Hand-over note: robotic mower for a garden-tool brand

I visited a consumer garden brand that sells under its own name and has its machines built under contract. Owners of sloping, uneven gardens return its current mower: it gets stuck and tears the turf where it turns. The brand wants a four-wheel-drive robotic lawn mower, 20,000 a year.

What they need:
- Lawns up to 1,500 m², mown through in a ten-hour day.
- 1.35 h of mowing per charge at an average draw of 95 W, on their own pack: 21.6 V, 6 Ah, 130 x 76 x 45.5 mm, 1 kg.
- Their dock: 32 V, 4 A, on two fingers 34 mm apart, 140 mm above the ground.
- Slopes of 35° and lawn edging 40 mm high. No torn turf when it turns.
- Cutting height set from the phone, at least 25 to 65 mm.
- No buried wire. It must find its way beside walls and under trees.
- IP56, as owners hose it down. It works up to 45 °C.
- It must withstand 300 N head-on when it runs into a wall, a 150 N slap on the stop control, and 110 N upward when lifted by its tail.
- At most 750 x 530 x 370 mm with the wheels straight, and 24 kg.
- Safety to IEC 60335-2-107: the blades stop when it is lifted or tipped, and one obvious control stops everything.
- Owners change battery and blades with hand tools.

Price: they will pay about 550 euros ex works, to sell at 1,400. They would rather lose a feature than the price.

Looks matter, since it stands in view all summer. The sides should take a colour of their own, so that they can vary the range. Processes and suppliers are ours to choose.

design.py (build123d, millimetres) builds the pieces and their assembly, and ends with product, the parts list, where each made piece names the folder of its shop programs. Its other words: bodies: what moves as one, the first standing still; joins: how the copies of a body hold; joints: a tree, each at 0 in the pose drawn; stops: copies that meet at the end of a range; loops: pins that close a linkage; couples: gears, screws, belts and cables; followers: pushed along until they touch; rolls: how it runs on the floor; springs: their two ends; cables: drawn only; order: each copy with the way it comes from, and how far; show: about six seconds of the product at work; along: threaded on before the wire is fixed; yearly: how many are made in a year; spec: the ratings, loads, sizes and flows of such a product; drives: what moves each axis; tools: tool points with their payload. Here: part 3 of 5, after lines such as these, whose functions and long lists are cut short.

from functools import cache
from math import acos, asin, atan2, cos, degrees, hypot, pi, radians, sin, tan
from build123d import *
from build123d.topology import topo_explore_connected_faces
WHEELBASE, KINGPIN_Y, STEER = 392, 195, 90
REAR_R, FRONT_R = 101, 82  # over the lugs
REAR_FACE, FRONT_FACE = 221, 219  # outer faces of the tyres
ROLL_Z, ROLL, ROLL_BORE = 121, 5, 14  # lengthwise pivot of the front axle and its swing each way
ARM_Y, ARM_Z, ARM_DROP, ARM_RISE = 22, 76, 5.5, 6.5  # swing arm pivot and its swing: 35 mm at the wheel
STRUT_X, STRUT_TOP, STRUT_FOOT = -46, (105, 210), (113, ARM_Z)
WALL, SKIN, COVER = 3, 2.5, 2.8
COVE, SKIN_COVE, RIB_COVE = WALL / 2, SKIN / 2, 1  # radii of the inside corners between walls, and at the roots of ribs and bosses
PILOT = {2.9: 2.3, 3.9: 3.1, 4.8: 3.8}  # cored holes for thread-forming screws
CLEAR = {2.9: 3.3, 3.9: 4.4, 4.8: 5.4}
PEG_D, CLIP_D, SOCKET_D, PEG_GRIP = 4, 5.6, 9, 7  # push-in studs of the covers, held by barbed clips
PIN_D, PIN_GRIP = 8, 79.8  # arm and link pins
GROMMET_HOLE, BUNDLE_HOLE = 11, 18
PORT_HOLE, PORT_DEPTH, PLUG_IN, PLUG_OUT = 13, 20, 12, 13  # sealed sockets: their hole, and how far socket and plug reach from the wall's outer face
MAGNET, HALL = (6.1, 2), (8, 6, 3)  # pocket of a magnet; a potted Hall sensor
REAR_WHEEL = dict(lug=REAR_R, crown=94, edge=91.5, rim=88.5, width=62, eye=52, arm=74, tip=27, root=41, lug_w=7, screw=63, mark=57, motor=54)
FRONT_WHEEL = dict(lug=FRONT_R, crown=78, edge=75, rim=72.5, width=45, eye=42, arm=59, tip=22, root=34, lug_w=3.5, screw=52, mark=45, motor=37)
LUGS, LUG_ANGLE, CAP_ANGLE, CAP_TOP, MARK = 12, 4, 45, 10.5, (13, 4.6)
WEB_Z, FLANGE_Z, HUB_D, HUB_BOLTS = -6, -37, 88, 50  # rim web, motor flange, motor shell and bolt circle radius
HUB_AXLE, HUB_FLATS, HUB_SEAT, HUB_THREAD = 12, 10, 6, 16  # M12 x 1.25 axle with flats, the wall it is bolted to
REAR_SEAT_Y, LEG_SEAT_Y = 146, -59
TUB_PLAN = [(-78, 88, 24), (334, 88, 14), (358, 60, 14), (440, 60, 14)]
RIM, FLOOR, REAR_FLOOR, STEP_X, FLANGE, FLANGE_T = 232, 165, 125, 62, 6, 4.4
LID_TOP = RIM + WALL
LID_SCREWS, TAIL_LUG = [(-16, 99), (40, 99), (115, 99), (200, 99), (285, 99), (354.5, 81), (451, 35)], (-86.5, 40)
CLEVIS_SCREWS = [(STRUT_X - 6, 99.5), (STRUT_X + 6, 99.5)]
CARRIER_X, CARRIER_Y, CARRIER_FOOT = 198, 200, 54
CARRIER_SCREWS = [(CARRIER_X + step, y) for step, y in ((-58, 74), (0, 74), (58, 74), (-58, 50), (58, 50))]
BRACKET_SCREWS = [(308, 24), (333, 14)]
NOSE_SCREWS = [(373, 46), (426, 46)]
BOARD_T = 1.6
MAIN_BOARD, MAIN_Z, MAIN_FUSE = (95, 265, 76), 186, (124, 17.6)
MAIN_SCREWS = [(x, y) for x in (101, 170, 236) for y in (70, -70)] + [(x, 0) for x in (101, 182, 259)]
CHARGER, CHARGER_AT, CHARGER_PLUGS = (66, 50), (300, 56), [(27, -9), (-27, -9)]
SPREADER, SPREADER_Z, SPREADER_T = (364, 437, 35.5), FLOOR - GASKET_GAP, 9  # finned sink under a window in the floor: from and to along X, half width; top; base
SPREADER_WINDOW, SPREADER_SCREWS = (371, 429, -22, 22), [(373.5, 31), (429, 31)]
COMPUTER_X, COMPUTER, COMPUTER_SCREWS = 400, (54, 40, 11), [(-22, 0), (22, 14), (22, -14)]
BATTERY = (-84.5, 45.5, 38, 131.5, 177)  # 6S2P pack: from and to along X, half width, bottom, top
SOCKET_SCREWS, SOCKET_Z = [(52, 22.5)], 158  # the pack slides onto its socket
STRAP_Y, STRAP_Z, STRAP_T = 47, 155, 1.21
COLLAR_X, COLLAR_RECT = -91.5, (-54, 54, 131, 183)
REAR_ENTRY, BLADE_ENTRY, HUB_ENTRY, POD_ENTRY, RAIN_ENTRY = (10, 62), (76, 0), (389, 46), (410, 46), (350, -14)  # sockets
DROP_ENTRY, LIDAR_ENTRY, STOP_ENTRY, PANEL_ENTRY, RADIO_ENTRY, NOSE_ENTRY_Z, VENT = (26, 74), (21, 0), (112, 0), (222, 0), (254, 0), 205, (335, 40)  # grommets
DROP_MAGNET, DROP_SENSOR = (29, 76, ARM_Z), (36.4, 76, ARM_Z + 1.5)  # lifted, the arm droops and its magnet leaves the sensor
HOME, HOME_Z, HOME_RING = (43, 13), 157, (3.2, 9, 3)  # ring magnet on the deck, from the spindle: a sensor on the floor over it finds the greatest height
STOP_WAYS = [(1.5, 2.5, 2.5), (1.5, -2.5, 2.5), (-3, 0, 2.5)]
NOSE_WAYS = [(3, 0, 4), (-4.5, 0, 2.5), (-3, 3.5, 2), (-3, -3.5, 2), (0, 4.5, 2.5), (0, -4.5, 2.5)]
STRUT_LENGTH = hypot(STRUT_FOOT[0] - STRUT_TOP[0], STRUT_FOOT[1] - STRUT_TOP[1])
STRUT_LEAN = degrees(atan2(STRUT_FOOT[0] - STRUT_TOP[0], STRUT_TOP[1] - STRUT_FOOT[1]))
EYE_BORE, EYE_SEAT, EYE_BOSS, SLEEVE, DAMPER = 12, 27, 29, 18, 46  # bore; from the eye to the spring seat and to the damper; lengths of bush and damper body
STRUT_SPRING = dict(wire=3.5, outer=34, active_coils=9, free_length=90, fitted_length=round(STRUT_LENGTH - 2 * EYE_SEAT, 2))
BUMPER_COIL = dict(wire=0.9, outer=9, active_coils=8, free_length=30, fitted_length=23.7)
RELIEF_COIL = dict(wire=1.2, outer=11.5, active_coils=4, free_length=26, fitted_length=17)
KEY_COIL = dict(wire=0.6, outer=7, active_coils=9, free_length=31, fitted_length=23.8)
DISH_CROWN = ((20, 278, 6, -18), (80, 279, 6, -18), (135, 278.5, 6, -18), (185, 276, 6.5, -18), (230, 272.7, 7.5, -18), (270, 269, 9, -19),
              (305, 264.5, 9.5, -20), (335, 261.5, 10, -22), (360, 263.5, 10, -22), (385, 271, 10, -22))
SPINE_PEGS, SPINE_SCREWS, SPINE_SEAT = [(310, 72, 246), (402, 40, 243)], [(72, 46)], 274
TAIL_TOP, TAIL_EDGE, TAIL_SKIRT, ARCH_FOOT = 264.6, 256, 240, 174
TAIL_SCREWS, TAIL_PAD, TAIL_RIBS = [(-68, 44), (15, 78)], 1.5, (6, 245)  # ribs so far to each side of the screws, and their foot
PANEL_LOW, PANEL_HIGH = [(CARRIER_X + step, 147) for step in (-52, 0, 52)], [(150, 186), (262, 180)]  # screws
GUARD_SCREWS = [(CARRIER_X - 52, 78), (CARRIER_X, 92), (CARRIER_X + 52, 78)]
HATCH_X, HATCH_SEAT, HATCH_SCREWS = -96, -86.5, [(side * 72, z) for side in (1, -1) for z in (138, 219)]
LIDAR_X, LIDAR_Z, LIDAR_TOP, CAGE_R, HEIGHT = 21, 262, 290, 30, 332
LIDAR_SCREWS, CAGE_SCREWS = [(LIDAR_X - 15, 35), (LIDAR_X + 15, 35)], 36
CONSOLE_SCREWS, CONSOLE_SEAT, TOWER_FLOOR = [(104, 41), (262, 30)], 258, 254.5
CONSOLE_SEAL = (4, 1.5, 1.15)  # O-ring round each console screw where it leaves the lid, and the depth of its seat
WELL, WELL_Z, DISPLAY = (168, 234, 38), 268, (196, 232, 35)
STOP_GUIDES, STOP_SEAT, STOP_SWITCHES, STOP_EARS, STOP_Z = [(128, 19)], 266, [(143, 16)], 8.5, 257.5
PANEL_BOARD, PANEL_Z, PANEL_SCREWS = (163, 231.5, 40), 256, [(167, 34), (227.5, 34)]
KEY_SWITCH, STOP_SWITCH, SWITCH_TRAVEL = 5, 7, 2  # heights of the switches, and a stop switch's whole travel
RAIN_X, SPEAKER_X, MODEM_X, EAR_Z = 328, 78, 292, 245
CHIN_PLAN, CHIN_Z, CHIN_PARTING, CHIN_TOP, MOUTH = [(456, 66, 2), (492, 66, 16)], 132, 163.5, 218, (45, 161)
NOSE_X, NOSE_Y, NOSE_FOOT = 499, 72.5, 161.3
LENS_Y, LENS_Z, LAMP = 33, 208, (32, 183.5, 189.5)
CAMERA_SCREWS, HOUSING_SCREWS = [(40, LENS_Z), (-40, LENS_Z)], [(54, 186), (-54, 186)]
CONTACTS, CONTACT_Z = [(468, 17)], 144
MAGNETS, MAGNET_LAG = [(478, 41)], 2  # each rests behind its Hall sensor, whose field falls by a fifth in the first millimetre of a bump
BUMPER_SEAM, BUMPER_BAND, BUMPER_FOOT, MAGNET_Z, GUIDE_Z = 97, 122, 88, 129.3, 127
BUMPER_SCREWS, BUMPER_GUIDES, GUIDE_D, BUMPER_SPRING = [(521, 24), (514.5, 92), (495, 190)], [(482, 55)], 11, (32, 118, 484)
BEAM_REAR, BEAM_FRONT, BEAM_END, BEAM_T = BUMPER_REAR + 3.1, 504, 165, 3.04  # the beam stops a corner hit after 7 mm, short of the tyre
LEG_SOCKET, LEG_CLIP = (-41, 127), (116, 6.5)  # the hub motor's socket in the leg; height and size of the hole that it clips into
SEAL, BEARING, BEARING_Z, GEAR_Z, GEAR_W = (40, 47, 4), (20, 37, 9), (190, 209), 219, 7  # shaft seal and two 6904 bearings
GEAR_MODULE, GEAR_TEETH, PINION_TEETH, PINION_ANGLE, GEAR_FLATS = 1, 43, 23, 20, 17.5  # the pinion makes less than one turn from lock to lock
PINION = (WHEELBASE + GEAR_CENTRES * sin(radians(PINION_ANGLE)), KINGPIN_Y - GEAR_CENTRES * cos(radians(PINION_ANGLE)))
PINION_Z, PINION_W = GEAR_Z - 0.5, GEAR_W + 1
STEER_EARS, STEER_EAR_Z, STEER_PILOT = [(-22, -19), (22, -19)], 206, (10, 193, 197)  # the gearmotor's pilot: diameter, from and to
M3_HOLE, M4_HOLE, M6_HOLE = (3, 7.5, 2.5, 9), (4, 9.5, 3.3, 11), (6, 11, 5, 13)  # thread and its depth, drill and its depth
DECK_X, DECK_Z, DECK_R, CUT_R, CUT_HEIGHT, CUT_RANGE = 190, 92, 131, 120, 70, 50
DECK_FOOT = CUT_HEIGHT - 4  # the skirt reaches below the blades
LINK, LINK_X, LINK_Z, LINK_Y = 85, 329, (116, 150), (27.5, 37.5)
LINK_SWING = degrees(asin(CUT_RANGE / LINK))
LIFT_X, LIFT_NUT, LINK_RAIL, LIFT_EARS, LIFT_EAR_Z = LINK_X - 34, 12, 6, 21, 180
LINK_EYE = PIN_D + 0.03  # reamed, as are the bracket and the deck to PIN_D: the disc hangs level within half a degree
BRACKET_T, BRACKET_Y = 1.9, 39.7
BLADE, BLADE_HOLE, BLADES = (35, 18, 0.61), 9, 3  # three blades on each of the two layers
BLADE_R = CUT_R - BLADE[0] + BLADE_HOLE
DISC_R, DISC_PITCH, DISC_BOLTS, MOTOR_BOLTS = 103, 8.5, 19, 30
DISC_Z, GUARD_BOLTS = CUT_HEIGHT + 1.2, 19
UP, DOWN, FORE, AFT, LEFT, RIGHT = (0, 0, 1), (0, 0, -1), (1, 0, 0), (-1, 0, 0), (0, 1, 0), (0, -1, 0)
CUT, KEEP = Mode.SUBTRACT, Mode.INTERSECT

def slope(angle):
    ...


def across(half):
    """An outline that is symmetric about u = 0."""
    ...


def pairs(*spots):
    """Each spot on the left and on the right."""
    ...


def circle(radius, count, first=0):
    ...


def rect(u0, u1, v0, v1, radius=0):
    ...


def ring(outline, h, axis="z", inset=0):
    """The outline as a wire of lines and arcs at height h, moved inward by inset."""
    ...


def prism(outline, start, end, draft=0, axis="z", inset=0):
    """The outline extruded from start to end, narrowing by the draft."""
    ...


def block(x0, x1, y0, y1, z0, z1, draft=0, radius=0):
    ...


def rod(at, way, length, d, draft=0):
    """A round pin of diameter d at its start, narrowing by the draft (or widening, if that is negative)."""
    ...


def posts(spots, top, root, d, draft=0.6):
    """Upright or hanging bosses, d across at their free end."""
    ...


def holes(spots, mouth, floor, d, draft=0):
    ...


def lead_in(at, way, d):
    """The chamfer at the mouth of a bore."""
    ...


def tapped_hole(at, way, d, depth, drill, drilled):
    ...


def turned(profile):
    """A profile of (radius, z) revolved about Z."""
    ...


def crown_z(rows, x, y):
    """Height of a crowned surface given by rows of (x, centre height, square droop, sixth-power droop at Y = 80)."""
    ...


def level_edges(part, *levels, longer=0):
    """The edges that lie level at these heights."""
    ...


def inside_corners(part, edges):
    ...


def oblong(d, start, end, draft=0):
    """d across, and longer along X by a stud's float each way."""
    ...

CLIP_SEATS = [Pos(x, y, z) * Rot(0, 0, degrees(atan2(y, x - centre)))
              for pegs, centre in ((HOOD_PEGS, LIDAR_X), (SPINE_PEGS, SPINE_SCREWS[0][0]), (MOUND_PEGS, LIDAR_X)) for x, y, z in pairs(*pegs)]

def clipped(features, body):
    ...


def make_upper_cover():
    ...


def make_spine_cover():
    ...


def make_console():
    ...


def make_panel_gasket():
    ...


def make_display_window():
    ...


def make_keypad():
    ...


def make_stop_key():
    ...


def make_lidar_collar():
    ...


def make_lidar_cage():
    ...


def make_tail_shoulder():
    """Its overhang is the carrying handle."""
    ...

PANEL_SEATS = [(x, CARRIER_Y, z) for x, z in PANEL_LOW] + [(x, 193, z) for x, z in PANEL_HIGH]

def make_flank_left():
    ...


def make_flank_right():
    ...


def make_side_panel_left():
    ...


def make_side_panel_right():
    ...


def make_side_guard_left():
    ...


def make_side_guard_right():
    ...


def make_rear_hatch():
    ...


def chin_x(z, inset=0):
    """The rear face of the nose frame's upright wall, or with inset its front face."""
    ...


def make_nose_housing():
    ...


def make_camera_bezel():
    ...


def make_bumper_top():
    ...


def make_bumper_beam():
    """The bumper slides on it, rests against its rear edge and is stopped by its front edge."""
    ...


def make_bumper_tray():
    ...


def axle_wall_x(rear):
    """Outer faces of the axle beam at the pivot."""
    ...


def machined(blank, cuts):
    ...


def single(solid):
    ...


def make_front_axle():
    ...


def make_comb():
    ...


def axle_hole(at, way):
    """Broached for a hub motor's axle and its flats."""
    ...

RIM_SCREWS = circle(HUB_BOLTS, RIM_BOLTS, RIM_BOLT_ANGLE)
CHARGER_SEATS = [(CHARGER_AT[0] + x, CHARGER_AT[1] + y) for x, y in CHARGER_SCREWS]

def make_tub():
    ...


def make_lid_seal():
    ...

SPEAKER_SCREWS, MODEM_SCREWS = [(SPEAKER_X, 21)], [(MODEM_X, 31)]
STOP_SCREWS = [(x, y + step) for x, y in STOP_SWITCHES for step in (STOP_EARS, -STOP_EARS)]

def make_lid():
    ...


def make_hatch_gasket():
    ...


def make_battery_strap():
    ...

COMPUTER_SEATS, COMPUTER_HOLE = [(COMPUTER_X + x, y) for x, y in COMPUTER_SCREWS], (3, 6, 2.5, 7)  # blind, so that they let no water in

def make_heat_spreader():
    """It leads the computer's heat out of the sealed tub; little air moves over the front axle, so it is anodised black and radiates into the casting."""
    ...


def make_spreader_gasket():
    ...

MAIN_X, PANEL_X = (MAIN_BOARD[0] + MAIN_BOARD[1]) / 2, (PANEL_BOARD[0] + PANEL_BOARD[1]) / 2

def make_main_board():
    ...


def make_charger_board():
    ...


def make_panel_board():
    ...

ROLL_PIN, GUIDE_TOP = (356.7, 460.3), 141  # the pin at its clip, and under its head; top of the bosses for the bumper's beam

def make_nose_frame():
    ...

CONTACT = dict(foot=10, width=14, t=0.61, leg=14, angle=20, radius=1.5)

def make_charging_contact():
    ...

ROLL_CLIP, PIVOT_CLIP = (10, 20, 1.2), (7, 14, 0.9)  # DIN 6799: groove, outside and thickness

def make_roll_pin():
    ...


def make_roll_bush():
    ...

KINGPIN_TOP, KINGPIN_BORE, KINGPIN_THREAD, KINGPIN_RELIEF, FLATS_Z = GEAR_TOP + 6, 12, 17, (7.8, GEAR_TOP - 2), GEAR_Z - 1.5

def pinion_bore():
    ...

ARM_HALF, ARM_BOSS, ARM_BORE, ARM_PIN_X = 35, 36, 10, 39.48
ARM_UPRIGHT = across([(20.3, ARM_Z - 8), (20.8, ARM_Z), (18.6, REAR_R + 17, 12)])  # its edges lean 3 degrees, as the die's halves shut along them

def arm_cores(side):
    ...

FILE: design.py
def arm_casting():
    """Left arm."""
    seat, back = REAR_SEAT_Y, REAR_SEAT_Y - HUB_SEAT
    plan = across([(29, ARM_Y + 3), (29, 117, 6), (20.6, 126, 6), (20.6, seat - 2)])
    with BuildPart() as arm:
        for way in (1, -1):
            add(prism(plan, ARM_Z, ARM_Z + 8 * way, 2.5))
            add([prism([(side * 2, ARM_Y + 11, 3), (side * 24.5, ARM_Y + 11, 3), (side * 24.5, 103, 3), (side * 2, 103, 3)], ARM_Z + 8 * way, ARM_Z + 2 * way, 4) for side in (1, -1)], mode=CUT)
            add(prism(across([(21, 107, 2), (21, 116, 3), (15.4, 122, 3), (15.4, back - 0.1, 1)]), ARM_Z + 8 * way, ARM_Z + 2 * way, 4), mode=CUT)
        add([rod((-ARM_HALF, ARM_Y, ARM_Z), FORE, 2 * ARM_HALF, 18)] + [rod((side * 22, *STRUT_FOOT), (side, 0, 0), ARM_BOSS - 22, 14) for side in (1, -1)])
        add(prism(ARM_UPRIGHT, back, seat, axis="y"))
        gusset = prism([(back - 22, ARM_Z + 1), (back + 1, ARM_Z + 1), (back + 1, REAR_R + 6), (back - 1, REAR_R + 6)], -30, 30, axis="x")
        add(clipped([block(side * 15.6, side * 19.8, back - 25, back + 3, ARM_Z + 1, REAR_R + 8, 1.5) for side in (1, -1)], gusset))
        add(arm_cores(1) + arm_cores(-1), mode=CUT)
    return arm.part


def make_swing_arm():
    ends = [cut for side, inward in ((1, AFT), (-1, FORE)) for cut in (
        *tapped_hole((side * ARM_BOSS, *STRUT_FOOT), inward, *M6_HOLE), lead_in((side * ARM_HALF, ARM_Y, ARM_Z), inward, ARM_BORE),
        rod((side * DROP_MAGNET[0], *DROP_MAGNET[1:]), inward, MAGNET[1], MAGNET[0]))]
    return machined(arm_casting(), ends + [rod((-40, ARM_Y, ARM_Z), FORE, 80, ARM_BORE), axle_hole((0, REAR_SEAT_Y, REAR_R), RIGHT)])


CLEVIS_TOP, CLEVIS_WAIST, CLEVIS_HALF = RIM - FLANGE_T, STRUT_TOP[1] + 2, 13.5
CLEVIS_SEAT, CLEVIS_STEP = 12.4, STRUT_TOP[0] - 7.5  # outside the step it is narrower than its bolt's shoulder


def clevis_slot():
    return block(-SLEEVE / 2 - 0.2, SLEEVE / 2 + 0.2, 80, 130, STRUT_TOP[1] + 10.5, 190, -1)


def clevis_side():
    y, z = STRUT_TOP
    return prism([(93, CLEVIS_TOP), (106, CLEVIS_TOP), (y + 10.5, CLEVIS_WAIST), (y + 8.5, z - 10, 9), (y - 8.5, z - 10, 9), (91.5, CLEVIS_WAIST)], -20, 20, axis="x")


def clevis_casting():
    with BuildPart() as clevis:
        add([block(-half, half, 70, y, CLEVIS_WAIST, end, 1) for half, y in ((CLEVIS_HALF, CLEVIS_STEP), (CLEVIS_SEAT, 140)) for end in (CLEVIS_TOP, 195)])
        add(clevis_side(), mode=KEEP)
        add(clevis_slot(), mode=CUT)
        add([block(x - 1.3, x + 1.3, 104, 120, STRUT_TOP[1] + 13, CLEVIS_TOP + 1, -3) for x in (-7.5, -2.5, 2.5, 7.5)], mode=CUT)  # between the ribs
    return clevis.part


def make_strut_clevis():
    screws = [(x - STRUT_X, y) for x, y in CLEVIS_SCREWS]
    return machined(clevis_casting(), [rod((-20, *STRUT_TOP), FORE, 40, PIN_D + 0.1)] + holes(screws, CLEVIS_TOP, STRUT_TOP[1] + 9, 4))


EYE_HALF = 3.2  # half the eye's width at its bore


def eye_casting():
    """Eye and spring seat; the strut runs down from the eye's centre."""
    with BuildPart() as eye:
        add(block(-3.5, 3.5, -20, 20, -15, 12, 1))
        add(prism(across([(10.5, -15), (9, 9, 8.7)]), -5, 5, axis="x"), mode=KEEP)
        with BuildSketch(Plane.XZ):
            Polygon((0, -11), (8, -11), (17.3, -22), (17.4, -EYE_SEAT), (13.2, -EYE_SEAT), (12.9, -31), (10.8, -31), (10.2, -20), (6.1, -17), (5.5, -EYE_BOSS), (2.3, -EYE_BOSS), (1.85, -16.5), (0, -16.5), align=None)
        revolve(axis=Axis.Z)
    return eye.part


def make_strut_eye():
    mouths = [lead_in((side * EYE_HALF, 0, 0), (-side, 0, 0), EYE_BORE) for side in (1, -1)]
    return machined(eye_casting(), [rod((-5, 0, 0), FORE, 10, EYE_BORE)] + mouths + tapped_hole((0, 0, -EYE_BOSS), UP, *M6_HOLE))


def coil(spring):
    with BuildPart() as tube:
        with BuildSketch():
            Circle(spring["outer"] / 2)
            Circle(spring["outer"] / 2 - spring["wire"], mode=CUT)
        extrude(amount=spring["fitted_length"])
    return tube.part


def make_strut_spring():
    return coil(STRUT_SPRING)


def make_bumper_spring():
    return coil(BUMPER_COIL)


def make_key_spring():
    return coil(KEY_COIL)


def strut_stroke(swing):
    """How much the strut shortens when the arm swings up by so many degrees."""
    reach = STRUT_FOOT[0] - ARM_Y
    return STRUT_LENGTH - hypot(ARM_Y + reach * cos(radians(swing)) - STRUT_TOP[0], ARM_Z + reach * sin(radians(swing)) - STRUT_TOP[1])


# ---------------------------------------------------------------- Deck and lift, all
LEVER_DEPTH, LEVER_HALF, NUT_DROP, LINK_WEB = 17, 27.2, 5, (-26, -10)  # the nut rides so far under the lever's line
RELIEF_X, LIFT_Z = sum(LINK_WEB) / 2, LINK_Z[1] - NUT_DROP
NUT_REACH = (LINK_X - LIFT_X + NUT_DROP * sin(radians(LINK_SWING))) / cos(radians(LINK_SWING))
LIFT_STROKE = NUT_REACH * sin(radians(LINK_SWING)) + NUT_DROP * cos(radians(LINK_SWING)) - NUT_DROP
FLOAT = degrees(asin(((LINK_Z[1] - LINK_Z[0]) * cos(radians(LINK_SWING)) - LEVER_DEPTH) / -LINK_WEB[0]))  # 32 mm up from the lowest cut
BRACKET_X, BRACKET_FOOT, BRACKET_R = (283, 341), 104, 2
BRACKET_SIDE = [(BRACKET_X[0], FLOOR), (BRACKET_X[0], FLOOR - 9), (LINK_X - 12, BRACKET_FOOT, 6), (BRACKET_X[1], BRACKET_FOOT, 6), (BRACKET_X[1], FLOOR)]


def channel(half, foot, t, radius, start, end, axis):
    """Sheet bent to a U that hangs under the tub's floor."""
    return prism(across([(half, foot), (half, FLOOR, radius + t)]), start, end, axis=axis).cut(prism(across([(half - t, foot - 1), (half - t, FLOOR - t, radius)]), start, end, axis=axis))


def make_link_bracket():
    with BuildPart() as bracket:
        add(channel(BRACKET_Y, BRACKET_FOOT, BRACKET_T, BRACKET_R, *BRACKET_X, "x"))
        add(prism(BRACKET_SIDE, -50, 50, axis="y"), mode=KEEP)
        add([rod((LINK_X, -50, z), LEFT, 100, PIN_D) for z in LINK_Z], mode=CUT)
        add(holes(pairs(*BRACKET_SCREWS), FLOOR, 160, CLEAR[4.8]) + holes([(LIFT_X, 0)], FLOOR, 160, 13), mode=CUT)
    return bracket.part


CARRIER_HALF, CARRIER_T, CARRIER_R, CARRIER_NOTCH = 72, 1.9, 2, 6
CARRIER_GUSSET = [(44, FLOOR), (44, 146), (100, 146), (150, 104), (170, CARRIER_FOOT), (CARRIER_Y - CARRIER_NOTCH, CARRIER_FOOT), (CARRIER_Y - CARRIER_NOTCH, FLOOR)]


def make_side_carrier():
    """Outrigger for flank and guard, and the shield beside the blades."""
    wall = CARRIER_HALF - CARRIER_NOTCH
    with BuildPart() as carrier:
        add(channel(CARRIER_HALF, CARRIER_FOOT, CARRIER_T, CARRIER_R, 0, CARRIER_Y, "y").intersect(prism(CARRIER_GUSSET, -80, 80, axis="x")).solid())
        add(channel(CARRIER_Y, CARRIER_FOOT, CARRIER_T, CARRIER_R, -wall, wall, "x").intersect(block(-80, 80, 100, 220, 40, 170)).solid())
        add([rod((x - CARRIER_X, 190, z), LEFT, 20, CLEAR[3.9]) for x, z in PANEL_LOW + GUARD_SCREWS], mode=CUT)
        add(holes([(x - CARRIER_X, y) for x, y in CARRIER_SCREWS], FLOOR, FLOOR - WALL, CLEAR[4.8]), mode=CUT)
    return carrier.part


def link_bores():
    return [rod((x, side * (LINK_Y[0] - 1), 0), (0, side, 0), 60, PIN_D - 0.7, -0.55) for x in (0, -LINK) for side in (1, -1)]


def link_moulding():
    """Built about its chassis pin; the lower link lies upside down."""
    inner, outer = LINK_Y
    with BuildPart() as link:
        for side in (1, -1):
            add([block(-LINK, 0, side * 30.3, side * 34.7, 0, way * LINK_RAIL, 1.5) for way in (1, -1)])
            add([rod((0, side * inner, 0), (0, side, 0), outer - inner, 15), rod((-LINK, side * inner, 0), (0, side, 0), BRACKET_Y - inner, 15)])
        add(block(*LINK_WEB, -32, 32, 0, LINK_RAIL, 1.5))
        add([block(LINK_WEB[0] + 2.5, LINK_WEB[1] - 2.5, side * 8.5, side * 28, 0, WALL, 1.5) for side in (1, -1)], mode=CUT)
        add(link_bores() + holes([(RELIEF_X, 0)], 0, WALL, RELIEF_COIL["outer"] + 0.4, -1), mode=CUT)
    return link.part


def make_deck_link():
    return machined(link_moulding(), [rod((x, -50, 0), LEFT, 100, LINK_EYE) for x in (0, -LINK)])


def lever_bores():
    slot = rect(-NUT_REACH - LIFT_NUT / 2 - 0.5, LIFT_X - LINK_X + LIFT_NUT / 2 + 0.5, -NUT_DROP - LIFT_NUT / 2 - 0.1, LIFT_NUT / 2 + 0.1 - NUT_DROP, LIFT_NUT / 2)
    return [[rod((0, side * 22, 0), (0, side, 0), 6, PIN_D + 0.1, -0.55), prism(slot, side * 22, side * 28, -0.55, "y")] for side in (1, -1)]


def lever_cheeks():
    horn = FLOOR - BRACKET_T - LINK_Z[1]
    side = [(8.5, 8.5, 7), (-8, 8.5, 4), (-9.5, 0), (-27, 0), (-31, horn, 2), (-41, horn, 3), (-57, 1, 8), (-57, -LEVER_DEPTH, 9), (0, -LEVER_DEPTH, 4), (8.5, -1, 4)]
    return prism(side, -LEVER_HALF, LEVER_HALF, axis="y")


def make_lift_lever():
    """Turns on the upper link's pin and sets its lowest position; the link is free to rise from it. Its horns meet the bracket at the greatest height."""
    floor = WALL - LEVER_DEPTH
    with BuildPart() as lever:
        add(lever_cheeks())
        add([block(-70, 20, 3.8 - LEVER_HALF, LEVER_HALF - 3.8, floor, 15, -0.6), block(-70, -27, 3.8 - LEVER_HALF, LEVER_HALF - 3.8, floor, -20)], mode=CUT)
        add(posts([(RELIEF_X, 0)], floor + 4, floor - 1, 8.2, 2))
        add(holes([(RELIEF_X, 0)], -LEVER_DEPTH, floor + 1.5, 4, 2) + sum(lever_bores(), []), mode=CUT)
    return lever.part


def make_relief_spring():
    return coil(RELIEF_COIL)


def make_lift_nut():
    with BuildPart() as nut:
        Cylinder(LIFT_NUT / 2, 2 * LEVER_HALF)
        chamfer(nut.edges().filter_by(GeomType.CIRCLE), 0.6)
        Cylinder(3, LIFT_NUT + 2, rotation=(90, 0, 0), mode=CUT)
    return nut.part


HOME_CORE = HOME_Z - 10  # the magnet's post is cored from below to this height


def deck_mouth():
    """The grass comes in at the front."""
    return block(85, 170, -120, 120, DECK_Z - 4, 60, -3)


def deck_moulding():
    """Built about the spindle."""
    top, pin = DECK_Z + WALL, LINK_X - LINK - DECK_X
    with BuildPart() as deck:
        with BuildSketch(Plane.XZ):
            add(Face(ring([(12.1, DECK_Z), (DECK_R - 3.55, DECK_Z, WALL), (DECK_R - 2.6, DECK_FOOT), (DECK_R, DECK_FOOT), (DECK_R - 0.7, top - 3), (DECK_R - 3.5, top),
                           (43, top), (42.4, 152), (40.1, 152), (39.5, top, SKIN_COVE), (12.1, top)], 0)))
        revolve(axis=Axis.Z)
        add([Rot(0, 0, 45 * k) * block(41.5, DECK_R - 8, -1.2, 1.2, top - 1, top + 9, 1) for k in range(1, 8)])
        add([block(33, pin + 11, side * 23.3, side * 27.5, top - 1, LINK_Z[1] + 9, 0.55) for side in (1, -1)])
        fillet(inside_corners(deck.part, level_edges(deck.part, top)), RIB_COVE)
        add([deck_mouth(), block(-50, -30, -7, 7, 118, 160, -2), block(30, 50, -3, 3, top, 160, -1)], mode=CUT)  # with the cable notch and the cup's drain
        add(posts([HOME], HOME_Z, top - 1, HOME_RING[1]))
        add(holes([HOME], HOME_Z, HOME_CORE + 2, PILOT[2.9], 0.55) + holes([HOME], DECK_Z, HOME_CORE, 6.4, 0.6), mode=CUT)
        add(holes(circle(MOTOR_BOLTS, 4, 45), DECK_Z, top, 4.5), mode=CUT)
    return deck.part


def make_deck():
    return machined(deck_moulding(), [rod((LINK_X - LINK - DECK_X, -40, z), LEFT, 80, PIN_D) for z in LINK_Z])


GUARD_BEARING_Z, GUARD_BEARING_W, HUB_TOP, SPINDLE_D = 60, 7, 86, 8
HUB_PROFILE = [(7, GUARD_BEARING_Z), (7.5, GUARD_BEARING_Z + 0.5), (7.5, GUARD_BEARING_Z + GUARD_BEARING_W), (8.5, GUARD_BEARING_Z + GUARD_BEARING_W), (8.5, DISC_Z - 1.5),
               (10.4, DISC_Z - 1.5), (10.95, DISC_Z - 1), (10.95, DISC_Z + WALL), (25, DISC_Z + WALL), (25, DISC_Z + DISC_PITCH), (10.95, DISC_Z + DISC_PITCH), (10.95, HUB_TOP - 0.5), (10.4, HUB_TOP)]


def make_disc_hub():
    with BuildPart() as hub_:
        with BuildSketch(Plane.XZ):
            Polygon((SPINDLE_D / 2, GUARD_BEARING_Z), *HUB_PROFILE, (SPINDLE_D / 2, HUB_TOP), align=None)
        revolve(axis=Axis.Z)
        add([block(0, 5, -1, 1, 55, 90)] + holes(circle(DISC_BOLTS, 2 * BLADES), DISC_Z, DISC_Z + DISC_PITCH, 4), mode=CUT)
    return hub_.part


def make_blade_disc():
    with BuildPart() as disc:
        with BuildSketch():
            Circle(DISC_R)
            Circle(11.05, mode=CUT)
            with PolarLocations(DISC_BOLTS, BLADES):
                Circle(2.25, mode=CUT)
            with PolarLocations(BLADE_R, BLADES, 60):  # to reach the other layer's screws
                Circle(5.5, mode=CUT)
        extrude(amount=WALL)
        add(posts(circle(BLADE_R, BLADES), 8, 1, 10.5) + [Rot(0, 0, 30 + 60 * k) * block(28, 64, -1.1, 1.1, 1, WALL + 3, 2) for k in range(6)])
        add(holes(circle(BLADE_R, BLADES), 0, 6.8, 5.04, 0.55), mode=CUT)
    return disc.part


BLADE_BEVEL = 20


def make_blade():
    """Standard pivoting blade, 35 x 18 with one hole; built about that hole."""
    length, width, t = BLADE
    with BuildPart() as blade:
        with BuildSketch(Plane.YZ.offset(-BLADE_HOLE)):
            Trapezoid(width, t, BLADE_BEVEL, align=(Align.CENTER, Align.MIN))
        extrude(amount=length)
        Cylinder(2.85, 3, mode=CUT)
    return blade.part


GUARD_PLATE_R, GUARD_PLATE_T, GUARD_LIP = 104, 2.28, 21.5
GUARD_PLATE_Z, GUARD_CARRIER = GUARD_BEARING_Z - GUARD_PLATE_T, (24, GUARD_BEARING_W, 47, 8.2)  # seat of a double-row 3802 bearing and its depth; outside and height


def make_guard_plate():
    with BuildPart() as plate:
        with BuildSketch():
            Circle(GUARD_PLATE_R)
            Circle(GUARD_LIP / 2, mode=CUT)
            with PolarLocations(GUARD_BOLTS, 3):
                Circle(1.7, mode=CUT)
            with PolarLocations(BLADE_R, 3):  # turned into line with the blade screws
                Circle(6, mode=CUT)
        extrude(amount=GUARD_PLATE_T)
    return plate.part


def make_guard_carrier():
    """The bearing's outer ring is shut in between its lip and the guard plate."""
    seat, depth, outside, high = GUARD_CARRIER
    with BuildPart() as carrier:
        with BuildSketch(Plane.XZ):
            Polygon((seat / 2 + 0.3, 0), (outside / 2, 0), (outside / 2, high), (GUARD_LIP / 2, high), (GUARD_LIP / 2, depth), (seat / 2, depth), (seat / 2, 0.3), align=None)
        revolve(axis=Axis.Z)
        add(holes(circle(GUARD_BOLTS, 3), 0, high, 3), mode=CUT)
    return carrier.part


# ---------------------------------------------------------------- Bought parts, drawn simply
def revolved(*profile):
    with BuildPart() as part:
        with BuildSketch(Plane.XZ):
            Polygon(*profile, align=None)
        revolve(axis=Axis.Z)
    return part.part


def tube(bore, outside, z0, z1):
    return revolved((bore / 2, z0), (outside / 2, z0), (outside / 2, z1), (bore / 2, z1))


def socket_head(profile, top, key):
    with BuildPart() as screw:
        add(turned(profile))
        with BuildSketch(Plane.XY.offset(top)):
            RegularPolygon(key / 2, 6, major_radius=False)
        extrude(amount=-min(key * 0.6, top - 0.6), mode=CUT)
    return screw.part


def tapping_screw(d, length):
    head, high = 0.95 * d, 0.83 * d
    return revolved((0, -length), (0.1 * d, -length), (d / 2, 0.8 * d - length), (d / 2, 0), (head, 0), (head, 0.58 * high), (0.66 * head, high), (0, high))


def cap_screw(d, length):
    head = {3: 2.75, 4: 3.5}[d]
    return socket_head([(0, -length), (d / 2, -length), (d / 2, 0), (head, 0), (head, d), (0, d)], d, {3: 2.5, 4: 3}[d])


def button_screw(d, length):
    head, high = 0.95 * d, 0.55 * d
    return socket_head([(0, -length), (d / 2, -length), (d / 2, 0), (head, 0), (head, 0.1 * d), (0.85 * d, 0.4 * high), (0.45 * head, high), (0, high)], high, {3: 2, 4: 2.5}[d])


# Shoulder screws: shoulder diameter and length, thread and its length, head diameter and height, key
TOP_BOLT, FOOT_BOLT, BLADE_BOLT = (8, 25, 6, 11, 13, 5.5, 4), (8, 20, 6, 9, 13, 5.5, 4), (5.5, 1.3, 4, 5.5, 9, 2, 2.5)


def shoulder_screw(shoulder, length, thread, reach, head, high, key):
    r, end = shoulder / 2 - 0.02, -length - reach
    return socket_head([(0, end), (thread / 2, end), (thread / 2, -length), (r, -length), (r, 0), (head / 2, 0), (head / 2, high - 0.5), (head / 2 - 0.5, high), (0, high)], high, key)


def hex_nut(d, flats, high):
    with BuildPart() as nut:
        with BuildSketch():
            RegularPolygon(flats / 2, 6, major_radius=False)
            Circle(d / 2, mode=CUT)
        extrude(amount=high)
    return nut.part


def slotted_nut():
    with BuildPart() as nut:
        add(turned([(KINGPIN_THREAD / 2, 0), (12, 0), (14, 1.2), (14, 5), (KINGPIN_THREAD / 2, 5)]))
        with PolarLocations(14, 4):
            Box(4, 4, 12, mode=CUT)
    return nut.part


def e_clip(groove, outside, t):
    with BuildPart() as clip:
        with BuildSketch():
            Circle(outside / 2)
            Circle(groove / 2, mode=CUT)
            Rectangle(outside, 0.85 * groove, align=(Align.MIN, Align.CENTER), mode=CUT)
        extrude(amount=t)
    return clip.part


def grommet(hole, *ways):
    """Its membrane is pierced a little smaller than each cable, and so seals and grips it."""
    r, lip = hole / 2, hole / 2 + 1.5
    with BuildPart() as part:
        add(turned([(0, -1.5), (lip, -1.5), (lip, 0), (r, 0), (r, WALL), (lip, WALL), (lip, WALL + 1.5), (0, WALL + 1.5)]))
        for x, y, d in ways:
            add(holes([(x, y)], -2, WALL + 2, 0.85 * d), mode=CUT)
    return part.part


def socket_bore():
    """With a groove for the plug's bead, and a flat as its key."""
    bore = turned([(0, -3), (5.2, -3), (4.65, -2.4), (4.65, 2), (5.05, 2), (5.05, 4), (4.65, 4), (4.65, PLUG_IN), (0, PLUG_IN)])
    return bore.cut(block(3.65, 6, -6, 6, 6, PLUG_IN))


def bulkhead_socket():
    """Snaps into its wall from inside, and seals in the hole; the wall's outer face is at 0."""
    r = PORT_HOLE / 2
    body = turned([(0, -3), (r - 0.5, -3), (r + 0.6, 0), (r, 0), (r, WALL), (r + 1.5, WALL), (r + 1.5, WALL + 1.5), (r, WALL + 1.5), (r, PORT_DEPTH), (0, PORT_DEPTH)])
    return machined(body, socket_bore())


def leg_socket():
    """At the end of the lead through the kingpin; its foot clips into the leg."""
    (y, z), (clip_z, clip_d), back = LEG_SOCKET, LEG_CLIP, LEG_SEAT_Y - HUB_SEAT
    with BuildPart() as socket:
        add([rod((0, y, z - 3), UP, PORT_DEPTH + 3, PORT_HOLE), block(-5, 5, LEG_SEAT_Y + 0.05, y - 8, clip_z - 5, clip_z + 5), block(-5, 5, y - 11, y - 5.5, clip_z + 4, z + 8)])
        add([rod((0, LEG_SEAT_Y + 1, clip_z), RIGHT, HUB_SEAT + 1, clip_d), rod((0, back, clip_z), RIGHT, 2, clip_d + 1.2, 25)])
        add(Pos(0, y, z) * socket_bore(), mode=CUT)
    return socket.part


def cable_plug():
    """Slim enough to pass the kingpin, the axle's nut and the hole for the axle."""
    body = turned([(0, -PLUG_OUT), (3.5, -PLUG_OUT), (4.6, 3 - PLUG_OUT), (4.6, 2.05), (5, 2.05), (4.6, 3.9), (4.6, PLUG_IN - 0.5), (4.1, PLUG_IN), (0, PLUG_IN)])
    return machined(body, block(3.6, 6, -6, 6, 5.9, PLUG_IN))


def hall_sensor():
    length, width, high = HALL
    return single(block(-length / 2, length / 2, -width / 2, width / 2, 0, high, radius=1))


def eye_bush():
    """One of a pair: its collar stops on the eye and spaces it in the clevis."""
    r, face = EYE_BORE / 2, EYE_HALF + 0.2
    return revolved((4.02, 0.1), (r - 0.4, 0.1), (r, 0.5), (r, face), (r + 1.5, face), (r + 1.5, SLEEVE / 2), (4.02, SLEEVE / 2))


def stud_clip():
    """As it sits in its socket; its two long jaws grip the stud."""
    depth = PEG_GRIP - 0.5
    return machined(oblong(CLIP_D, 0, -depth, 0.6), oblong(PEG_D + 2 * PEG_GRIP * slope(0.6), 0, -depth, 0.6))


def o_ring(bore, cord):
    with BuildPart() as part:
        Torus((bore + cord) / 2, cord / 2)
    return part.part


def dowel(d, length):
    r = d / 2
    return revolved((0, 0), (r - 0.3, 0), (r, 0.3), (r, length - 0.3), (r - 0.3, length), (0, length))


def flanged_bush():
    return revolved((4.02, -9), (4.6, -9), (5, -8.3), (5, 0), (7.5, 0), (7.5, 1), (4.02, 1))

def battery():
    rear, front, half, bottom, top = BATTERY
    with BuildPart() as pack:
        add(prism(rect(-half, half, bottom, top, 4), rear, front, axis="x"))
        add(battery_plug(-0.4), mode=CUT)
    return pack.part


def battery_plug(inset):
    return prism(rect(-10, 10, SOCKET_Z - 12, SOCKET_Z - 2, 1.5), BATTERY[1] + 0.5, BATTERY[1] - 8 + inset, 3, "x", inset)


def battery_socket():
    front, (x, y) = BATTERY[1], SOCKET_SCREWS[0]
    with BuildPart() as socket:
        add([battery_plug(0), block(front + 0.05, x + 4.5, -13, 13, SOCKET_Z - 15, SOCKET_Z), block(x - 5, x + 5, -y - 5, y + 5, SOCKET_Z, SOCKET_Z + 2, radius=3)])
        add(holes(pairs(*SOCKET_SCREWS), SOCKET_Z, SOCKET_Z + 2, CLEAR[3.9]), mode=CUT)
    return socket.part


def hub_motor_shell(wheel):
    """The turning part: shell, flange and pilot."""
    r, face, back = HUB_D / 2, WEB_Z - 0.5, WEB_Z - wheel["motor"]
    with BuildPart() as shell:
        add(turned([(0, WEB_Z + WALL), (15, WEB_Z + WALL), (15, face), (r - 3, face), (r, face - 3), (r, FLANGE_Z), (HUB_BOLTS + 7, FLANGE_Z), (HUB_BOLTS + 7, FLANGE_Z - 3), (r, FLANGE_Z - 3),
                    (r, back + 2), (r - 2, back), (34, back), (33, back + 1.5), (20, back + 1.5), (19, back), (10.05, back), (10.05, back + 6), (38.05, back + 6), (38.05, face - 6), (0, face - 6)]))
        add(holes(RIM_SCREWS, FLANGE_Z, FLANGE_Z - 3, CLEAR[4.8]), mode=CUT)
    return shell.part


def hub_motor_stator(wheel, reach):
    """The fixed part: stator and axle; reach is from the tyre's face to the axle's shoulder."""
    back, end = WEB_Z - wheel["motor"], -reach - HUB_SEAT - HUB_THREAD
    with BuildPart() as stator:
        add(turned([(0, WEB_Z - 6.55), (38, WEB_Z - 6.55), (38, back + 6.05), (10, back + 6.05), (10, -reach), (HUB_AXLE / 2, -reach), (HUB_AXLE / 2, end), (0, end)]))
        add([block(side * HUB_FLATS / 2, side * 9, -9, 9, -reach, end) for side in (1, -1)], mode=CUT)
    return stator.part


def steering_motor():
    """Worm gearmotor, about its output shaft; the pilot under it is turned true to the shaft."""
    pilot_d, foot, base = STEER_PILOT
    ear_y = STEER_EARS[0][1]
    with BuildPart() as motor:
        add([block(-13, 13, -30, 8, base, GEAR_Z - 2, radius=3), rod((0, -29, base + 11.5), RIGHT, 27, 22), block(-26, 26, ear_y - 5, ear_y + 5, STEER_EAR_Z, STEER_EAR_Z + 2, radius=3)])
        add(turned([(0, foot), (pilot_d / 2 - 0.4, foot), (pilot_d / 2 - 0.015, foot + 0.4), (pilot_d / 2 - 0.015, base), (0, base)]))
        add(holes(STEER_EARS, STEER_EAR_Z, STEER_EAR_Z + 2, 4.5) + holes([(0, 0)], GEAR_Z, base + 3, 6.1), mode=CUT)
    return motor.part


ENCODER_CAP = (10, 4.5, 3)  # diameter, height, and depth of its D-bore


def steering_shaft():
    foot = STEER_PILOT[2] + 3.05
    with BuildPart() as shaft:
        add(rod((0, 0, foot), UP, PINION_Z + PINION_W + ENCODER_CAP[2] - foot, 6))
        add(block(2.5, 5, -5, 5, PINION_Z, 240), mode=CUT)
    return shaft.part


def encoder_magnet():
    d, high, bore = ENCODER_CAP
    with BuildPart() as magnet:
        extrude(Face(Wire.make_circle(d / 2)), high, dir=UP)
        extrude(pinion_bore(), bore, dir=UP, mode=CUT)
    return magnet.part


LIFT_SCREW = (104, FLOOR + WALL + 9.95)  # the ends of the gearmotor's M6 lead screw


def lift_motor():
    floor = FLOOR + WALL
    with BuildPart() as motor:
        add([turned([(3.05, FLOOR), (6, FLOOR), (6, floor), (12.5, floor), (12.5, floor + 22), (12.2, floor + 22), (12.2, floor + 54), (0, floor + 54), (0, floor + 10), (3.05, floor + 10)]),
             block(-6, 6, -LIFT_EARS - 5, LIFT_EARS + 5, LIFT_EAR_Z, LIFT_EAR_Z + 2, radius=3)])
        add(holes(pairs((0, LIFT_EARS)), LIFT_EAR_Z, LIFT_EAR_Z + 2, CLEAR[3.9]), mode=CUT)
    return motor.part


BLADE_MOTOR_Z = DECK_Z + WALL


def blade_motor():
    z = BLADE_MOTOR_Z
    with BuildPart() as motor:
        add(turned([(6.05, DECK_Z), (12, DECK_Z), (12, z), (38, z), (38, z + 48), (34, z + 52), (0, z + 52), (0, z + 46), (22.05, z + 46), (22.05, z + 10), (6.05, z + 10)]))
        add(holes(circle(MOTOR_BOLTS, 4, 45), z, z + 9, 4), mode=CUT)
    return motor.part


def blade_rotor():
    z, end = BLADE_MOTOR_Z, GUARD_BEARING_Z + 0.5
    with BuildPart() as rotor:
        add(turned([(0, end + 12), (2, end + 12), (2, end), (3.98, end), (3.98, HUB_TOP), (6, HUB_TOP), (6, z + 10.05), (22, z + 10.05), (22, z + 45.95), (0, z + 45.95)]))
        add(block(3, 4.9, -0.98, 0.98, 72, 84))  # feather key
    return rotor.part


DAMPER_FOOT = EYE_BOSS - STRUT_LENGTH
PISTON_Z = -EYE_BOSS - DAMPER + 17  # underside of the piston as drawn


def damper_body():
    top, end = -EYE_BOSS, -EYE_BOSS - DAMPER
    low, high = PISTON_Z + strut_stroke(-ARM_DROP), PISTON_Z + 8 + strut_stroke(ARM_RISE)
    return revolved((0, top + 9), (3, top + 9), (3, top), (9, top), (9, end), (4.05, end), (4.05, low), (7.05, low), (7.05, high), (0, high))


def damper_rod():
    return revolved((0, DAMPER_FOOT - 9), (3, DAMPER_FOOT - 9), (3, DAMPER_FOOT), (4, DAMPER_FOOT), (4, PISTON_Z), (7, PISTON_Z), (7, PISTON_Z + 8), (0, PISTON_Z + 8))


def lidar():
    neck = HEIGHT - CAGE_R
    with BuildPart() as unit:
        add([block(-30, 30, -30, 30, LIDAR_Z, LIDAR_TOP, radius=3), block(-21, 21, -40, 40, LIDAR_Z, LIDAR_Z + 3, radius=4), rod((0, 0, LIDAR_TOP), UP, neck + 2 - LIDAR_TOP, 50)])
        with Locations((0, 0, neck + 2)):
            Sphere(22)
        add(holes([(x - LIDAR_X, y) for x, y in pairs(*LIDAR_SCREWS)], LIDAR_Z, LIDAR_Z + 3, CLEAR[3.9]) + holes(circle(CAGE_SCREWS, 4, 45), LIDAR_TOP, LIDAR_TOP - 8, 3), mode=CUT)
    return unit.part


CAMERA_X = chin_x(LENS_Z, 1) + 0.05


def stereo_camera():
    with BuildPart() as unit:
        add(prism(rect(-47, 47, LENS_Z - 12, LENS_Z + 11, 5), CAMERA_X + 8, NOSE_X - 7, axis="x"))
        add([rod((CAMERA_X, y, z), FORE, 9, 8) for y, z in CAMERA_SCREWS] + [rod((NOSE_X - 8, side * LENS_Y, LENS_Z), FORE, 10, 14) for side in (1, -1)])
        add([rod((CAMERA_X, y, z), FORE, 9, 3) for y, z in CAMERA_SCREWS] + [rod((NOSE_X + 2, side * LENS_Y, LENS_Z), AFT, 1.2, 11, 60) for side in (1, -1)], mode=CUT)
    return unit.part


def fill_light():
    half, low, high = LAMP
    with BuildPart() as unit:
        add([prism(rect(-half, half, low, high, 1.5), NOSE_X - 1, NOSE_X + 1.5, axis="x"), prism(rect(-half - 2, half + 2, low - 1.5, high + 2.5, 2), NOSE_X - 9, NOSE_X - 0.05, axis="x")])
    return unit.part


def eared_box(body, ears):
    """A small unit with two mounting ears."""
    with BuildPart() as unit:
        add([body, block(-5, 5, -ears - 4, ears + 4, EAR_Z, EAR_Z + 2, radius=3)])
        add(holes(pairs((0, ears)), EAR_Z, EAR_Z + 2, CLEAR[2.9]), mode=CUT)
    return unit.part


def computer():
    length, width, high = COMPUTER
    return machined(block(-length / 2, length / 2, -width / 2, width / 2, 0, high, radius=2), holes(COMPUTER_SCREWS, 0, high, 3.4))


def stop_switch():
    with BuildPart() as switch:
        add([block(-3, 3, -5, 5, 0, 4.5, radius=0.4), block(-3, 3, -STOP_EARS - 3, STOP_EARS + 3, 0, 2, radius=2)])
        add(turned([(0, 0.7), (2.05, 0.7), (2.05, 1.5 + SWITCH_TRAVEL), (1.55, 1.5 + SWITCH_TRAVEL), (1.55, 5), (0, 5)]), mode=CUT)
        add(holes(pairs((0, STOP_EARS)), 0, 2, CLEAR[2.9]), mode=CUT)
    return switch.part


def switch_plunger():
    foot = 0.7 + SWITCH_TRAVEL
    return revolved((0, foot), (2, foot), (2, foot + 0.8), (1.5, foot + 0.8), (1.5, STOP_SWITCH), (0, STOP_SWITCH))


def rain_sensor():
    top = crown_z(DISH_CROWN, RAIN_X, 0)
    with BuildPart() as unit:
        add([block(-5.9, 5.9, -12.9, 12.9, top - 7, top + 0.8, radius=5.8)] + holes(pairs((0, 6.5)), top, top + 2.2, 4.5, 20))
    return unit.part


# ---------------------------------------------------------------- Places, left before right
SIDES = (1, -1)


def facing(at, way, x_dir=None):
    """A place whose Z points the given way: for a screw, the side of its head."""
    return Plane(at, x_dir=x_dir, z_dir=way).location


def on_level(spots, z, way=UP):
    return [facing((x, y, z), way) for x, y, *_ in spots]


def sided(spots):
    return [(x, side * y, *rest) for side in SIDES for x, y, *rest in spots]


def placed(piece, places, *within):
    """Copies of a piece at the places, or at the places within each of them."""
    return [place * inner * piece for place in places for inner in within or [Location()]]


def from_inside(seats):
    """Screws that point outward from seats on both sides."""
    return [facing((x, y, z), (0, -y, 0)) for x, y, z in sided(seats)]


def wheel_places(x, face, z, angle):
    return [facing((x, side * face, z), (0, side, 0), (1, 0, side * slope(angle))) for side in SIDES]


REAR_WHEELS, FRONT_WHEELS = wheel_places(0, REAR_FACE, REAR_R, CAP_ANGLE), wheel_places(WHEELBASE, FRONT_FACE, FRONT_R, CAP_ANGLE)
REAR_AXLES, FRONT_AXLES = wheel_places(0, REAR_FACE, REAR_R, 0), wheel_places(WHEELBASE, FRONT_FACE, FRONT_R, 0)
REAR_REACH, FRONT_REACH = REAR_FACE - REAR_SEAT_Y, FRONT_FACE - KINGPIN_Y - LEG_SEAT_Y
HANDS = [Rot(0, 0, 0), Rot(0, 0, 180)]
KINGPINS = [Pos(WHEELBASE, side * KINGPIN_Y, 0) for side in SIDES]
LEGS = [place * hand for place, hand in zip(KINGPINS, HANDS)]
GEARMOTORS = [Pos(PINION[0], side * PINION[1], 0) for side in SIDES]
MESH = 180 + 180 / PINION_TEETH + (PINION_ANGLE - 90) * (1 + GEAR_TEETH / PINION_TEETH)  # a gap of the pinion faces a tooth of the gear
PINIONS = [place * Rot(0, 0, side * MESH) for side, place in zip(SIDES, GEARMOTORS)]
STRUTS = [Pos(STRUT_X, side * STRUT_TOP[0], STRUT_TOP[1]) * Rot(side * STRUT_LEAN, 0, 0) for side in SIDES]
EYES = [Location(), Pos(0, 0, -STRUT_LENGTH) * Rot(180, 0, 0)]
DECK_PIN_X, RELIEF_SEAT = LINK_X - LINK, (LINK_X + RELIEF_X, 0, LINK_Z[1] + WALL - LEVER_DEPTH)
PIVOTS = ([facing((ARM_PIN_X, side * ARM_Y, ARM_Z), FORE, DOWN) for side in SIDES]
          + [facing((x, BRACKET_Y + 0.1, z), LEFT, way) for x, way in ((LINK_X, AFT), (DECK_PIN_X, AFT)) for z in LINK_Z])
ROLL_PIVOT = facing((ROLL_PIN[1], 0, ROLL_Z), FORE, UP)
SPINDLE = Pos(DECK_X, 0, 0)
DISCS = [SPINDLE * Pos(0, 0, DISC_Z + layer * DISC_PITCH) * Rot(0, 0, 60 * layer) for layer in (0, 1)]
BLADE_SEATS = [disc * Rot(0, 0, 360 * k / BLADES) * Pos(BLADE_R, 0, 0) for disc in DISCS for k in range(BLADES)]
NOSE_WALL = Pos(TUB_PLAN[-1][0] - (RIM - NOSE_ENTRY_Z) * slope(1), 0, NOSE_ENTRY_Z) * Rot(0, -89, 0)
COLLAR_Z = (COLLAR_RECT[2] + COLLAR_RECT[3]) / 2
HUB_PORTS = [Pos(x, y, z) for entry, z in ((REAR_ENTRY, REAR_FLOOR), (HUB_ENTRY, FLOOR)) for x, y in pairs(entry)]
POD_PORTS, BLADE_PORT, RAIN_PORT = [Pos(x, y, FLOOR) for x, y in pairs(POD_ENTRY)], Pos(*BLADE_ENTRY, FLOOR), facing((*RAIN_ENTRY, LID_TOP), DOWN, FORE)
WHEELS = [(hub, wheel) for hubs, wheel in ((REAR_WHEELS, REAR_WHEEL), (FRONT_WHEELS, FRONT_WHEEL)) for hub in hubs]

if __name__ == "__main__":
    screw = {size: tapping_screw(*size) for size in ((2.9, 9.5), (2.9, 13), (3.9, 13), (3.9, 19), (4.8, 16))}
    magnet = tube(0, 6, 0, MAGNET[1])
    assembly = Compound(children=[
        # Chassis
        make_tub(),  # Tub-1
        *placed(bulkhead_socket(), HUB_PORTS),  # Hub socket
        *placed(cable_plug(), HUB_PORTS + [leg * Pos(0, *LEG_SOCKET) for leg in LEGS]),  # Hub plug
        *placed(bulkhead_socket(), POD_PORTS),  # Pod socket
        *placed(cable_plug(), POD_PORTS),  # Pod plug
        BLADE_PORT * bulkhead_socket(),  # Blade socket-1
        BLADE_PORT * cable_plug(),  # Blade plug-1
        RAIN_PORT * bulkhead_socket(),  # Rain socket-1
        RAIN_PORT * cable_plug(),  # Rain plug-1
        Pos(*LIDAR_ENTRY, RIM) * grommet(GROMMET_HOLE, (0, 0, 5)),  # Grommet-1
        *placed(grommet(GROMMET_HOLE, (0, 0, 3)), on_level(pairs(DROP_ENTRY), REAR_FLOOR) + [Pos(*RADIO_ENTRY, RIM)]),  # Lead grommet
        NOSE_WALL * grommet(BUNDLE_HOLE, *NOSE_WAYS),  # Nose grommet-1
        Pos(*PANEL_ENTRY, RIM) * grommet(GROMMET_HOLE, (0, 0, 4)),  # Panel grommet-1
        Pos(*STOP_ENTRY, RIM) * grommet(GROMMET_HOLE, *STOP_WAYS),  # Stop grommet-1
        make_lid_seal(),  # Lid seal-1
        make_lid(),  # Lid-1
        Pos(*VENT, RIM) * grommet(GROMMET_HOLE),  # Vent-1
        *placed(stud_clip(), CLIP_SEATS),  # Stud clip
        *placed(screw[3.9, 13], on_level(pairs(*LID_SCREWS), LID_TOP)),  # Lid screw
        *placed(button_screw(4, 14), on_level(pairs(TAIL_LUG), LID_TOP)),  # Lid bolt
        *placed(hex_nut(4, 7, 5), [facing((x, y, RIM - FLANGE_T + 0.06), DOWN, FORE) for x, y in pairs(TAIL_LUG)]),  # Lid nut
        Pos(MAIN_X, 0, MAIN_Z) * make_main_board(),  # Main board-1
        Pos(*CHARGER_AT, MAIN_Z) * make_charger_board(),  # Charger board-1
        *placed(screw[2.9, 9.5], on_level(MAIN_SCREWS + CHARGER_SEATS, MAIN_Z + BOARD_T)),  # Board screw
        make_heat_spreader(),  # Heat spreader-1
        Pos(0, 0, SPREADER_Z) * make_spreader_gasket(),  # Spreader gasket-1
        Pos(COMPUTER_X, 0, SPREADER_Z) * computer(),  # Vision computer-1
        *placed(cap_screw(3, 16), on_level(COMPUTER_SEATS, SPREADER_Z + COMPUTER[2])),  # Computer screw
        *placed(screw[3.9, 19], on_level(pairs(*SPREADER_SCREWS), SPREADER_Z - SPREADER_T, DOWN)),  # Spreader screw
        battery(),  # Battery-1
        battery_socket(),  # Battery socket-1
        *placed(screw[3.9, 13], on_level(pairs(*SOCKET_SCREWS), SOCKET_Z + 2)),  # Socket screw
        facing((BATTERY[0], 0, STRAP_Z), AFT, UP) * make_battery_strap(),  # Battery strap-1
        *placed(screw[2.9, 9.5], [facing((BATTERY[0] - STRAP_T, side * STRAP_Y, STRAP_Z), AFT) for side in SIDES]),  # Strap screw
        facing((HATCH_X + SKIN, 0, COLLAR_Z), FORE, LEFT) * make_hatch_gasket(),  # Hatch gasket-1
        make_rear_hatch(),  # Rear hatch-1
        *placed(screw[3.9, 13], [facing((HATCH_SEAT - SKIN, y, z), AFT) for y, z in HATCH_SCREWS]),  # Hatch screw
        # On the lid
        Pos(LIDAR_X, 0, 0) * lidar(),  # Lidar-1
        *placed(screw[3.9, 13], on_level(pairs(*LIDAR_SCREWS), LIDAR_Z + 3)),  # Lidar screw
        Pos(LIDAR_X, 0, 0) * make_lidar_cage(),  # Lidar cage-1
        *placed(cap_screw(3, 8), [Pos(LIDAR_X, 0, 0)], *on_level(circle(CAGE_SCREWS, 4, 45), LIDAR_TOP + 2.5)),  # Cage screw
        Pos(SPEAKER_X, 0, 0) * eared_box(rod((0, 0, EAR_Z - 6), UP, 14, 30), SPEAKER_SCREWS[0][1]),  # Speaker-1
        Pos(MODEM_X, 0, 0) * eared_box(block(-18, 18, -26, 26, EAR_Z - 7, EAR_Z + 4, radius=3), MODEM_SCREWS[0][1]),  # Radio module-1
        *placed(screw[2.9, 9.5], on_level(pairs(*SPEAKER_SCREWS, *MODEM_SCREWS), EAR_Z + 2)),  # Module screw
        Pos(PANEL_X, 0, PANEL_Z) * make_panel_board(),  # Panel board-1
        *placed(screw[2.9, 9.5], on_level(pairs(*PANEL_SCREWS), PANEL_Z + BOARD_T)),  # Panel board screw
        Pos(0, 0, LID_TOP) * make_panel_gasket(),  # Panel gasket-1
        *placed(stop_switch(), [Pos(x, y, STOP_Z) for x, y in pairs(*STOP_SWITCHES)]),  # Stop switch
        *placed(switch_plunger(), [Pos(x, y, STOP_Z) for x, y in pairs(*STOP_SWITCHES)]),  # Switch plunger
        *placed(screw[2.9, 9.5], on_level(pairs(*STOP_SCREWS), STOP_Z + 2)),  # Switch screw
        make_keypad(),  # Keypad-1
        make_stop_key(),  # Stop key-1
        *placed(make_key_spring(), on_level(pairs(*STOP_GUIDES), STOP_SEAT)),  # Key spring
        *placed(o_ring(*CONSOLE_SEAL[:2]), on_level(pairs(*CONSOLE_SCREWS), CONSOLE_SEAT - CONSOLE_SEAL[2] / 2)),  # Console seal
        make_console(),  # Console-1
        Pos((DISPLAY[0] + DISPLAY[1]) / 2, 0, WELL_Z - 1.2) * make_display_window(),  # Display window-1
        *placed(screw[3.9, 13], on_level(pairs(*CONSOLE_SCREWS), TOWER_FLOOR, DOWN)),  # Console screw
        # Covers
        make_tail_shoulder(),  # Tail shoulder-1
        *placed(screw[4.8, 16], on_level(pairs(*TAIL_SCREWS), TAIL_TOP + TAIL_PAD)),  # Tail screw
        make_spine_cover(),  # Spine cover-1
        Pos(RAIN_X, 0, 0) * rain_sensor(),  # Rain sensor-1
        *placed(screw[3.9, 13], on_level(pairs(*SPINE_SCREWS), SPINE_SEAT)),  # Spine screw
        make_upper_cover(),  # Upper cover-1
        make_lidar_collar(),  # Lidar collar-1
        *placed(make_side_carrier(), [Pos(CARRIER_X, 0, 0)], *HANDS),  # Side carrier
        *placed(screw[4.8, 16], on_level(sided(CARRIER_SCREWS), FLOOR - CARRIER_T, DOWN)),  # Carrier screw
        make_flank_left(),  # Flank left-1
        make_flank_right(),  # Flank right-1
        make_side_panel_left(),  # Side panel left-1
        make_side_panel_right(),  # Side panel right-1
        make_side_guard_left(),  # Side guard left-1
        make_side_guard_right(),  # Side guard right-1
        *placed(screw[3.9, 13], from_inside(PANEL_SEATS[len(PANEL_LOW):])),  # Panel screw
        *placed(screw[3.9, 13], from_inside([(x, CARRIER_Y - CARRIER_T, z) for x, z in PANEL_LOW + GUARD_SCREWS])),  # Side screw
        # Nose and bumper
        make_nose_frame(),  # Nose frame-1
        *placed(screw[4.8, 16], on_level(pairs(*NOSE_SCREWS), FLOOR - WALL, DOWN)),  # Nose screw
        *placed(make_charging_contact(), on_level(pairs(*CONTACTS), CONTACT_Z)),  # Charging contact
        *placed(screw[2.9, 9.5], on_level(pairs(*CONTACTS), CONTACT_Z + CONTACT["t"])),  # Contact screw
        *placed(hall_sensor(), [Pos(x + MAGNET_LAG, y, CHIN_Z + WALL) for x, y in pairs(*MAGNETS)]),  # Bumper switch
        stereo_camera(),  # Stereo camera-1
        *placed(cap_screw(3, 10), [facing((chin_x(z), y, z), AFT) for y, z in CAMERA_SCREWS]),  # Camera screw
        make_nose_housing(),  # Nose housing-1
        make_camera_bezel(),  # Camera bezel-1
        fill_light(),  # Fill light-1
        *placed(screw[3.9, 13], [facing((chin_x(z), y, z), AFT) for y, z in HOUSING_SCREWS]),  # Housing screw
        make_bumper_top(),  # Bumper top-1
        make_bumper_tray(),  # Bumper tray-1
        *placed(screw[3.9, 13], on_level(pairs(*BUMPER_SCREWS), BUMPER_SEAM - SKIN, DOWN)),  # Bumper screw
        *placed(magnet, on_level(pairs(*MAGNETS), MAGNET_Z)),  # Bumper magnet
        *placed(make_bumper_spring(), [facing((BUMPER_SPRING[2] - 0.1, side * BUMPER_SPRING[0], BUMPER_SPRING[1]), AFT) for side in SIDES]),  # Bumper spring
        Pos(0, 0, GUIDE_Z - BEAM_T) * make_bumper_beam(),  # Bumper beam-1
        *placed(screw[4.8, 16], on_level(pairs(*BUMPER_GUIDES), GUIDE_Z - BEAM_T, DOWN)),  # Guide screw
        # Front axle and steering
        make_front_axle(),  # Front axle-1
        *placed(make_roll_bush(), [facing((axle_wall_x(True) - 0.13, 0, ROLL_Z), AFT), facing((axle_wall_x(False) + 0.13, 0, ROLL_Z), FORE)]),  # Roll bush
        ROLL_PIVOT * make_roll_pin(),  # Roll pin-1
        ROLL_PIVOT * Pos(0, 0, ROLL_PIN[0] - ROLL_PIN[1] - ROLL_CLIP[2] - 0.025) * e_clip(*ROLL_CLIP),  # Roll clip-1
        make_comb(),  # Comb-1
